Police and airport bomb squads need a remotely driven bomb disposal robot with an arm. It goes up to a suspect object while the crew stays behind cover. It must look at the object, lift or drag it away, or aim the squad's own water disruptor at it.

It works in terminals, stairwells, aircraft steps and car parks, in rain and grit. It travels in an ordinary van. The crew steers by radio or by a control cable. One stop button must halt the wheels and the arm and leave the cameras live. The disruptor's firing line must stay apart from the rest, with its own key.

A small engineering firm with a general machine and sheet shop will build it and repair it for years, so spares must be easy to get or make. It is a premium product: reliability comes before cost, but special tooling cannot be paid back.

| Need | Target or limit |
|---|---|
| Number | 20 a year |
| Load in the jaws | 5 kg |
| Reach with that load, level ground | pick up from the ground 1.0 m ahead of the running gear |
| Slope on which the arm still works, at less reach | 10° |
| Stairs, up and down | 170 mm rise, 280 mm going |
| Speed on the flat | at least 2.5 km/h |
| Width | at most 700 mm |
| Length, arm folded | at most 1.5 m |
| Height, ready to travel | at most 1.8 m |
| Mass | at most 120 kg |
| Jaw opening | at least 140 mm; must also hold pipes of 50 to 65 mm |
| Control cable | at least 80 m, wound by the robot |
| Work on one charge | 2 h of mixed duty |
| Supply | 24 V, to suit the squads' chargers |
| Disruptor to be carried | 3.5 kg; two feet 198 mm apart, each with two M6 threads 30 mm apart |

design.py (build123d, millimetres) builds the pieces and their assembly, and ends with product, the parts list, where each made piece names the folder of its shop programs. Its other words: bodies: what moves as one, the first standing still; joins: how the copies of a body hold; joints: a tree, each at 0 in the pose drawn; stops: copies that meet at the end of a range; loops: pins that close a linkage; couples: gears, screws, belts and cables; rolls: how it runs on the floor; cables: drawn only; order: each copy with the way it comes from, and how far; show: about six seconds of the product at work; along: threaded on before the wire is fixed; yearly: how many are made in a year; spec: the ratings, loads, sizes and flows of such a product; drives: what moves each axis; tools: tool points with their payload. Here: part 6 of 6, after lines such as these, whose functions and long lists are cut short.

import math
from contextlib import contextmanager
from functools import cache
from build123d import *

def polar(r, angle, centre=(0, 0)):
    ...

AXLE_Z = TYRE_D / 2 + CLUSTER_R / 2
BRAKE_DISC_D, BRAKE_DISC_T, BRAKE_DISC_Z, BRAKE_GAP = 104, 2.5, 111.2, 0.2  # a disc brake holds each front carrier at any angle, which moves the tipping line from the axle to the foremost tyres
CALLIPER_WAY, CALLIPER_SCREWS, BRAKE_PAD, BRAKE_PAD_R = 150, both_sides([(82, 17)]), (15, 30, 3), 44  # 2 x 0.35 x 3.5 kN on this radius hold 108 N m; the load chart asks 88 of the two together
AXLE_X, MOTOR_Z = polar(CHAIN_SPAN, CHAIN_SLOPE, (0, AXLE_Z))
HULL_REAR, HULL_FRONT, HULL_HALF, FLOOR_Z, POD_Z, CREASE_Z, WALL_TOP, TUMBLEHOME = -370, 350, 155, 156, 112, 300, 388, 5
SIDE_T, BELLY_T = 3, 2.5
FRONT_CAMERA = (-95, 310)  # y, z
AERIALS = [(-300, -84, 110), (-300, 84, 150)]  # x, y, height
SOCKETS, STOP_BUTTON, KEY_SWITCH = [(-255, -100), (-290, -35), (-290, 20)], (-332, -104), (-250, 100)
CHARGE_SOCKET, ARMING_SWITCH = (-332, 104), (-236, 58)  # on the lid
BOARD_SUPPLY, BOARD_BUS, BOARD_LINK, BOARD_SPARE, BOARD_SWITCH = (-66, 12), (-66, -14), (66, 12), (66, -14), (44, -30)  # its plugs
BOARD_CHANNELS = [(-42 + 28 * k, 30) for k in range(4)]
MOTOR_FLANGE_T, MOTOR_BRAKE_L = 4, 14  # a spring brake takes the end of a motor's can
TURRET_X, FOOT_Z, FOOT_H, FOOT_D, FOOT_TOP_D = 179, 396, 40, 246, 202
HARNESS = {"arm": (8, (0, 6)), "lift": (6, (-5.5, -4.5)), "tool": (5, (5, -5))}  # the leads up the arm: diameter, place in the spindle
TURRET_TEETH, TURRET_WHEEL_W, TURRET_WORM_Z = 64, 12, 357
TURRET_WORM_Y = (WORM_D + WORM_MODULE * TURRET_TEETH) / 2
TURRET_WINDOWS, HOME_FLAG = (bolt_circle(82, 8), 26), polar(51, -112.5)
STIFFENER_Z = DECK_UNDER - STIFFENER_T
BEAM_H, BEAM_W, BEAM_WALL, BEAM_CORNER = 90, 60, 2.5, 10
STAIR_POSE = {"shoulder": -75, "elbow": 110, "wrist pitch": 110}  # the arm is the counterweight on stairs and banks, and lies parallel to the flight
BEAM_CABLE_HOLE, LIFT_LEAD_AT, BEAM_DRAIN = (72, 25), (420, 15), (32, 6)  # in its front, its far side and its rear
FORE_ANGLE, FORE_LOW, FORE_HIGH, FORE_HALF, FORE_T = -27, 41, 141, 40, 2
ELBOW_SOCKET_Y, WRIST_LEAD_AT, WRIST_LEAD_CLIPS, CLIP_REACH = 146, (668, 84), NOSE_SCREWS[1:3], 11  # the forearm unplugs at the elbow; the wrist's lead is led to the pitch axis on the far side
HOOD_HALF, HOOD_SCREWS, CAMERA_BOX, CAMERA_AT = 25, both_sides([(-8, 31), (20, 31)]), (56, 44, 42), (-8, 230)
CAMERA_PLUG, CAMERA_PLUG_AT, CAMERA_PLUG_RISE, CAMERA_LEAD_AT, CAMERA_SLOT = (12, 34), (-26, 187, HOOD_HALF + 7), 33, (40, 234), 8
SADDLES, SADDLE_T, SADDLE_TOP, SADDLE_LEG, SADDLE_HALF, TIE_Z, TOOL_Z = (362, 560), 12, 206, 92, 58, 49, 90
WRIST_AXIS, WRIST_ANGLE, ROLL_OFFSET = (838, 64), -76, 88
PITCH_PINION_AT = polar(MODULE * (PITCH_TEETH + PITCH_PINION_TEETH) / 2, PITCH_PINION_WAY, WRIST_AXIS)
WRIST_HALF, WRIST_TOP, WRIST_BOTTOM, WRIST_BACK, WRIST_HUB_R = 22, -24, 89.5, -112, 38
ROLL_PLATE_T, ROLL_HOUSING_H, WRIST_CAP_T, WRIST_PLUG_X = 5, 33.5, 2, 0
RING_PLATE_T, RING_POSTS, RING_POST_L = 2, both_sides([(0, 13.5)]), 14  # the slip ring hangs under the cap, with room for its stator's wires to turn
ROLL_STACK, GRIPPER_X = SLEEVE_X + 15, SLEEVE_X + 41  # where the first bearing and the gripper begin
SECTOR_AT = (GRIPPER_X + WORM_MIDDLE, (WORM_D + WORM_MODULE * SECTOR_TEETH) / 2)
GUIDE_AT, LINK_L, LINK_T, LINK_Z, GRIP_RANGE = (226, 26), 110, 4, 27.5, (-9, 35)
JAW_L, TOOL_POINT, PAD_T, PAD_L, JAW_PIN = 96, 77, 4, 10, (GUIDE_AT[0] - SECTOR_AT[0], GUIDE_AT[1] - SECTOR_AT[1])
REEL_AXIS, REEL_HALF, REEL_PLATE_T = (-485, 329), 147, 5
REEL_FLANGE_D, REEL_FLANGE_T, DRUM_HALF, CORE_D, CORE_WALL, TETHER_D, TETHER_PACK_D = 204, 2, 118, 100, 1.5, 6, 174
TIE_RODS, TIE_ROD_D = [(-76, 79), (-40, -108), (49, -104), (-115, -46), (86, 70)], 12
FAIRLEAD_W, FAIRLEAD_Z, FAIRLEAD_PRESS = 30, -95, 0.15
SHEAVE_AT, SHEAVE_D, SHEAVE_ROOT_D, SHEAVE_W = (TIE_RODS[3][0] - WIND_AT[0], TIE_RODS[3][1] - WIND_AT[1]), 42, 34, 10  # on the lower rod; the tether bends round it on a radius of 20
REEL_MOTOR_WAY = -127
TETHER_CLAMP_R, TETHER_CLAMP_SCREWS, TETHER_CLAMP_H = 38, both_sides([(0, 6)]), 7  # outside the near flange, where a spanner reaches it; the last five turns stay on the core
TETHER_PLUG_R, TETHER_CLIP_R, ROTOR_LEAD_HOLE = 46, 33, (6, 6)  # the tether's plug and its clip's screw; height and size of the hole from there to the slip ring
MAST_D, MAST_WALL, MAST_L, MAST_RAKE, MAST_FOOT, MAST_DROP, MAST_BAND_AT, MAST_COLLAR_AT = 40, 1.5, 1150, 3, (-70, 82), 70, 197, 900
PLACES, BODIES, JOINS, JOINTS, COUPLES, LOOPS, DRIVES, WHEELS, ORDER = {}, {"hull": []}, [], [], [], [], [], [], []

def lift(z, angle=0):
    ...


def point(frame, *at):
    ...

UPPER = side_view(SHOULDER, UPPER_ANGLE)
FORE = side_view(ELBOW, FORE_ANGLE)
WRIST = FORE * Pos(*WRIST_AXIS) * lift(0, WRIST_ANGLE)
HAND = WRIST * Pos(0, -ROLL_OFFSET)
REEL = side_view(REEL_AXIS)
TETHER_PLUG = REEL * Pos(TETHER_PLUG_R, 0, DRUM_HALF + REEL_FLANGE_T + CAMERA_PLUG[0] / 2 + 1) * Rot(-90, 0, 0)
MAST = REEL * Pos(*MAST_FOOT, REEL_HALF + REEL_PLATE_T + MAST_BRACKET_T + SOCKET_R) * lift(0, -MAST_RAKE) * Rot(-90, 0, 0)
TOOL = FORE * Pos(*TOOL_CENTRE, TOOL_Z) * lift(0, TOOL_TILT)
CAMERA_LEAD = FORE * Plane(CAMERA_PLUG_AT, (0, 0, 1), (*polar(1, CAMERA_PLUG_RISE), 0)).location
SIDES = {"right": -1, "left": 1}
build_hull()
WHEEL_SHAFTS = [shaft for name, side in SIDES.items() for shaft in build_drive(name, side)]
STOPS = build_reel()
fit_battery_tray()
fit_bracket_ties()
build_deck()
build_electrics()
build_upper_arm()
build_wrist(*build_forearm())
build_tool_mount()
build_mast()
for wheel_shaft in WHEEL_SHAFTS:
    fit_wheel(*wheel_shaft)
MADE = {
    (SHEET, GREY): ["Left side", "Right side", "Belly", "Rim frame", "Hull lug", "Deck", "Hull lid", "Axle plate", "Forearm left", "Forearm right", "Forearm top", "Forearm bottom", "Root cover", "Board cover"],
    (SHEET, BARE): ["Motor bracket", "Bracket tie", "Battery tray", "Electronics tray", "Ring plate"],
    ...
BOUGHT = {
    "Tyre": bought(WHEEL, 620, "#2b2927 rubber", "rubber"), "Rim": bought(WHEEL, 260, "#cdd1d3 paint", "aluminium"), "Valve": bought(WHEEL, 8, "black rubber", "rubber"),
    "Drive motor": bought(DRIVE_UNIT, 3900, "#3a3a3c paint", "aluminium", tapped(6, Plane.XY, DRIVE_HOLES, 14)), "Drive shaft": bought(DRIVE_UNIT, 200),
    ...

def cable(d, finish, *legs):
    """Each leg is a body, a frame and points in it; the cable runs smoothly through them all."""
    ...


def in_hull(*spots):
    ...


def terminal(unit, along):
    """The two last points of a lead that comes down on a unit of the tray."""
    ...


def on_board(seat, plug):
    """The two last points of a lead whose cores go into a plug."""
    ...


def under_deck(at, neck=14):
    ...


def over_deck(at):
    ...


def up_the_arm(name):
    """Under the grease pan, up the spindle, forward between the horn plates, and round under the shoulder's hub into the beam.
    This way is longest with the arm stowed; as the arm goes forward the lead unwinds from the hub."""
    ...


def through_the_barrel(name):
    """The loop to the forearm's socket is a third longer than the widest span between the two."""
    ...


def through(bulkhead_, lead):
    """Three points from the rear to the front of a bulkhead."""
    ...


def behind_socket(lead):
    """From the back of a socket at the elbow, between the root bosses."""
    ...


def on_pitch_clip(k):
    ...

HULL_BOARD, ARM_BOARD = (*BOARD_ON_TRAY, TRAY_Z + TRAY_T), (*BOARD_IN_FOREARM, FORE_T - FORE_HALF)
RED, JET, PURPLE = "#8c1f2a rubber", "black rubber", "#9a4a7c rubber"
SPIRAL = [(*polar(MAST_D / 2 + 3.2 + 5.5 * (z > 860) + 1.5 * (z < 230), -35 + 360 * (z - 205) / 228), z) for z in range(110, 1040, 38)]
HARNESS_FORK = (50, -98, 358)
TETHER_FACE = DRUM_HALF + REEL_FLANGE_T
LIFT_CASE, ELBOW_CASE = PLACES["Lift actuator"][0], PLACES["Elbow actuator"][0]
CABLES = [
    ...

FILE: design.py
    cable(3, RED, in_hull(*terminal("Fuse block", -1)[::-1], (-44, 20, 376), (-170, 30, 374), (-212, 48, 340), *under_deck((ARMING_SWITCH[0] + 4, ARMING_SWITCH[1]), 34))),
    cable(3, RED, in_hull(*under_deck((ARMING_SWITCH[0] - 4, ARMING_SWITCH[1]), 34)[::-1], (-228, 30, 338), (-212, -30, 348), (-160, -92, 366), *terminal("Firing unit", -26))),
    cable(3, JET, in_hull(*terminal("Firing unit", -12)[::-1], (-80, -86, 372), (10, -62, 378), *terminal("Traction controller", -6))),
    cable(3, JET, in_hull(*terminal("Firing unit", 2)[::-1], (-102, -40, 378), *terminal("Computer", 4))),
    cable(7, JET, in_hull(*terminal("Traction controller", 36)[::-1], (100, -60, 372), (118, -80, 350), (140, -84, 316), (196, -50, 312), (224, -37, 306), (226, -37, MOTOR_Z + 30))),
    cable(7, JET, in_hull(*terminal("Traction controller", 24)[::-1], (80, -14, 372), (92, 20, 352), (116, 32, 324), (160, 32, 312), (206, 37, 314), (224, 37, 304), (226, 37, MOTOR_Z + 30))),
    cable(4, RED, in_hull(*terminal("Converter", 18)[::-1], (-60, 88, 362), (-20, 50, 366), (24, 44, 366), *terminal("Contactor", -4))),
    cable(4, JET, in_hull(*terminal("Computer", 20)[::-1], (-40, 16, 380), (16, 14, 374), *terminal("Contactor", -1))),
    cable(4, JET, in_hull(*terminal("Converter", -18)[::-1], (-150, 70, 374), *terminal("Computer", -40))),
    cable(4, JET, in_hull(*under_deck(STOP_BUTTON, 34)[::-1], (-300, -96, 340), (-200, -92, 366), (-60, -12, 366), (20, 4, 364), *terminal("Contactor", 6))),
    cable(4, JET, in_hull(*terminal("Computer", -30)[::-1], (-160, -14, 372), *on_board(HULL_BOARD, BOARD_BUS))),
    cable(4, JET, in_hull(*terminal("Computer", 40)[::-1], (-10, -20, 380), *terminal("Traction controller", 0))),
    cable(4, JET, in_hull(*terminal("Computer", 30)[::-1], (-30, -76, 378), (200, -104, 350), (300, *FRONT_CAMERA), (HULL_FRONT - 14, *FRONT_CAMERA))),
    cable(4, JET, in_hull(*on_board(HULL_BOARD, BOARD_CHANNELS[3])[::-1], (-46, 20, 372), (-44, 62, 368), (-24, TURRET_WORM_Y, TURRET_WORM_Z), (-4, TURRET_WORM_Y, TURRET_WORM_Z))),
    cable(3, JET, in_hull(*on_board(HULL_BOARD, BOARD_SWITCH)[::-1], (0, -92, 372), (130, -96, 372), *[(TURRET_X + HOME_FLAG[0], y, STIFFENER_Z - 5) for y in (-78, -66, HOME_FLAG[1] - 6)])),
    cable(3, JET, in_hull(*on_board(HULL_BOARD, BOARD_SPARE)[::-1], (-26, -20, 364), (-34, 48, 364), *terminal("Tilt sensor", 0))),
    *[cable(4, JET, in_hull(*on_board(HULL_BOARD, BOARD_CHANNELS[1])[::-1], (-76, -4, 368), (-50, side * 70, 372), (0, side * 110, 364), (126, side * 128, 326), (140, side * 134, 284),
                            *[(x, side * (HULL_HALF - SIDE_T - 15), z) for x, z in (polar(r, CALLIPER_WAY, (AXLE_X, AXLE_Z)) for r in (140, 122))])) for side in SIDES.values()],
    *[cable(3, JET, in_hull(*terminal("Computer", along)[::-1], (-200, y, 374), (x + 26, y, 356), *under_deck((x, y)))) for (x, y, _), along in zip(AERIALS, (-20, -12))],
    *[cable(4, JET, in_hull(*terminal("Computer", along)[::-1], (-190, y / 2, 380), (x + 26, y, 356), *under_deck((x, y)))) for (x, y), along in zip(SOCKETS, (-4, 10))],
    cable(4, JET, in_hull(*on_board(HULL_BOARD, BOARD_CHANNELS[0])[::-1], (-170, 0, 372), (-262, 20, 356), *under_deck(SOCKETS[2]))),
    cable(5, RED, in_hull(*over_deck(SOCKETS[0]), (-290, -112, 478), (-336, -134, 452), (-366, -160, 404), (-396, -160, 360), (-450, -176, 334), (-478, -176, 329), (REEL_AXIS[0], -158, REEL_AXIS[1]))),
    cable(5, PURPLE, in_hull(*over_deck(SOCKETS[1]), (-330, -70, 474), (-410, -126, 436), (-520, -136, 442), (-580, -150, 446), (-592, -172, 484)), ("hull", MAST, *SPIRAL, (-34, 8, 1060), (-36, 8, MAST_L - MAST_DROP + 6))),
    cable(5, JET, in_hull(*over_deck(SOCKETS[2]), (-306, 70, 482), (-340, 140, 470), (-364, 170, 450)), ("hull", REEL, (*polar(146, REEL_MOTOR_WAY + 180), -170))),
    cable(TETHER_D, PURPLE, ("drum", REEL, *[(*polar(53.5, angle), z) for angle, z in ((108, DRUM_HALF - 3.2), (124, DRUM_HALF - 3.2), (144, DRUM_HALF + 1), (164, TETHER_FACE + 3.2))],
                             *[(x, y, TETHER_FACE + z) for x, y, z in ((-50, -11, 3.2), (-33, -31, 3.2), (-8, -TETHER_CLAMP_R, 2.6), (8, -TETHER_CLAMP_R, 2.6), (24, -38, 3.6), (40, -33, 5.6))]),
          ("drum", TETHER_PLUG, (0, 0, -CAMERA_PLUG[1] / 2))),
    cable(3, JET, ("drum", TETHER_PLUG, (0, 0, CAMERA_PLUG[1] / 2)),
          ("drum", REEL, (40, 34, 126), (22, 43, 125), (5, 38, 124), *[(0, y, DRUM_HALF + ROTOR_LEAD_HOLE[0]) for y in (26, 17)], (0, 4, DRUM_HALF + 5), (0, 0, DRUM_HALF + 14))),
    cable(TETHER_D, PURPLE, ("fairlead", REEL * lift(FAIRLEAD_Z + FAIRLEAD_W / 2), polar(TETHER_PACK_D / 2 - 1, 235), (-76, -50),
                             *[polar((SHEAVE_ROOT_D + TETHER_D) / 2 + 0.3, angle, TIE_RODS[3]) for angle in (55, 90, 125, 160)], (-139, -62), (-140, -84))),  # its outer end, wound in; paid out, it trails aft from the sheave
    cable(HARNESS["arm"][0], JET, in_hull(*on_board(HULL_BOARD, BOARD_LINK)[::-1], (2, -72, 366), HARNESS_FORK, (104, -90, 348)), *up_the_arm("arm"), *through_the_barrel("arm")),
    cable(HARNESS["tool"][0], JET, in_hull(*terminal("Firing unit", 26)[::-1], (-30, -108, 364), (106, -106, 346)), *up_the_arm("tool"), *through_the_barrel("tool")),
    cable(HARNESS["lift"][0], JET, in_hull(*on_board(HULL_BOARD, BOARD_CHANNELS[2])[::-1], (-50, -50, 368), (30, -108, 352), (98, -100, 340)), *up_the_arm("lift"),
          ("upper arm", UPPER, (LIFT_LEAD_AT[0] - 30, 4, 2), (*LIFT_LEAD_AT, -BEAM_W / 2), (LIFT_LEAD_AT[0] + 16, 28, -49)),
          ("lift actuator", LIFT_CASE, (150, 14, -47), (120, 2, -42), (106, 0, -21))),
    cable(8, JET, ("forearm", FORE, *behind_socket("arm"), *through("Rear", "arm"), (372, 104, 6), *on_board(ARM_BOARD, BOARD_SUPPLY))),
    *[cable(4, JET, ("forearm", FORE, *on_board(ARM_BOARD, plug)[::-1], *on_board(ARM_BOARD, branch))) for plug, branch in ((BOARD_SUPPLY, BOARD_BUS), BOARD_CHANNELS[2:])],  # these two leads fork at their plugs
    cable(5, JET, ("forearm", FORE, *on_board(ARM_BOARD, BOARD_LINK)[::-1], (490, 84, 14), *through("Rear", "camera")[::-1], (112, 94, 2), (27, 120, 0), (-24, 102, 0), (-70, 104, 4), (-88, 140, 18)),
          ("forearm", CAMERA_LEAD, (0, 0, -40), (0, 0, -CAMERA_PLUG[1] / 2))),
    cable(4, PURPLE, ("forearm", CAMERA_LEAD, (0, 0, CAMERA_PLUG[1] / 2), (0, 0, 34)), ("forearm", FORE, (26, 224, 38), (CAMERA_LEAD_AT[0] - 2, CAMERA_LEAD_AT[1] - 1, 32), (*CAMERA_LEAD_AT, CAMERA_BOX[2] / 2))),
    cable(6, JET, ("forearm", FORE, *on_board(ARM_BOARD, BOARD_CHANNELS[0])[::-1], (392, 122, 2), *through("Rear", "elbow")[::-1], (112, 120, -26), (27, 118, -28), (-26, 98, -28), (-72, 54, -32), (-88, 4, -34),
                   (-82, -33, -35)), ("elbow actuator", ELBOW_CASE, (80, 26, 25), (94, 12, 15))),
    cable(6, JET, ("forearm", FORE, *on_board(ARM_BOARD, BOARD_CHANNELS[1])[::-1], (480, 118, 10), *through("Front", "pitch"), (PITCH_PINION_AT[0] - 146, PITCH_PINION_AT[1], 0))),
    cable(8, JET, ("forearm", FORE, *on_board(ARM_BOARD, BOARD_CHANNELS[2])[::-1], (500, 104, 12), (546, 78, 6), *through("Front", "wrist"), (646, 76, -14), (*WRIST_LEAD_AT, -FORE_HALF), (690, 100, -52),
                   *on_pitch_clip(0), *on_pitch_clip(1), (858, 100, -50), (868, 62, -54), (836, 26, -54), (770, 4, -50)),  # from the last clip, by the pitch axis, it is long enough for the whole range
          ("wrist", WRIST, (44, -172, -46), (26, -206, -30), (4, -196, -6), (WRIST_PLUG_X, -166, 0), (WRIST_PLUG_X, WRIST_BACK - 30, 0))),
    cable(3, JET, ("wrist", WRIST, (WRIST_PLUG_X, WRIST_BACK + 4, 0), (-6, -104, 0), (-15, -103, 0), (-22, -96, 0), (-19, -89, 0), (WRIST_TOP + RING_POST_L - 2, -ROLL_OFFSET, 0))),
    cable(4, JET, ("wrist", WRIST, (WRIST_PLUG_X, WRIST_BACK + 4, 1), (3, -98, 8), (4, -ROLL_OFFSET, 11), (-2, -76, 6), (-14, -69, 2), (-15, -62, 0), (-4, -61, 0))),
    cable(3, JET, ("hand", HAND, (WRIST_TOP + RING_POST_L + 24, 0, 0), (GRIPPER_X - MOTOR_FLANGE_T - 110.5, 0, 0))),
    cable(5, JET, ("forearm", FORE, *behind_socket("tool"), *through("Rear", "tool"), (460, 70, 26), *through("Front", "tool"), (668, 52, 20), (690, 36, 22), (684, 18, 34), (656, 30, 46), (612, 96, 48), (577, 116, 64),
                   (548, 74, 62), (500, 56, 52), (449, 68, 50), (385, 134, 68), (340, 160, 76), (320, 190, 84), (318, 230, TOOL_Z))),
    cable(4, JET, ("forearm", TOOL, (-392, 0, 0), (-404, -4, 2), (-408, -18, 8), (-388, -30, 12), (-356, -28, 12), (-336, -20, 10))),
]

product = {
    "name": "Bomb disposal robot",
    "yearly": 20,
    "pieces": {**{name: {"folder": name.lower().replace(" ", "_"), "material": material, "finish": finish} for (material, finish), names in MADE.items() for name in names}, **BOUGHT},
    "bodies": BODIES,
    "joins": JOINS,
    "joints": JOINTS,
    "stops": STOPS,
    "loops": LOOPS,
    "couples": COUPLES,
    "drives": DRIVES,
    "tools": [{"on": "Gripper housing-1", "at": point(HAND, SECTOR_AT[0] + LINK_L + TOOL_POINT, 0, 0), "payload_kg": 5}],  # the arm holds this anywhere; the computer keeps it inside the load chart given with the cables
    "cables": CABLES,
    "order": ORDER,  # screws without a lock nut are set with threadlocker, which also seals those in the hull; the arm's leads are drawn in from the elbow, with their plugs on, before the forearm is fitted
    "rolls": {"along": [1, 0, 0], "wheels": WHEELS},
    "show": [{"move": {"shoulder": -20, "elbow": 45}, "seconds": 0.8},
             {"move": {"roll": 300, "reel": 200, **STAIR_POSE}, "seconds": 1.6},
             {"move": {"right brake": BRAKE_GAP, "left brake": BRAKE_GAP}, "seconds": 0.2},
             {"move": {"turret": 25, "shoulder": -75, "elbow": 55, "wrist pitch": 40, "wrist roll": 90, "grip": 30}, "seconds": 1.6},
             {"move": {"grip": 0}, "seconds": 0.5},
             {"move": {"turret": 0, "shoulder": -20, "elbow": 45, "wrist pitch": 60, "wrist roll": 0}, "seconds": 1.6}],
    "spec": {"grams": 95000, "volts": 24},
}
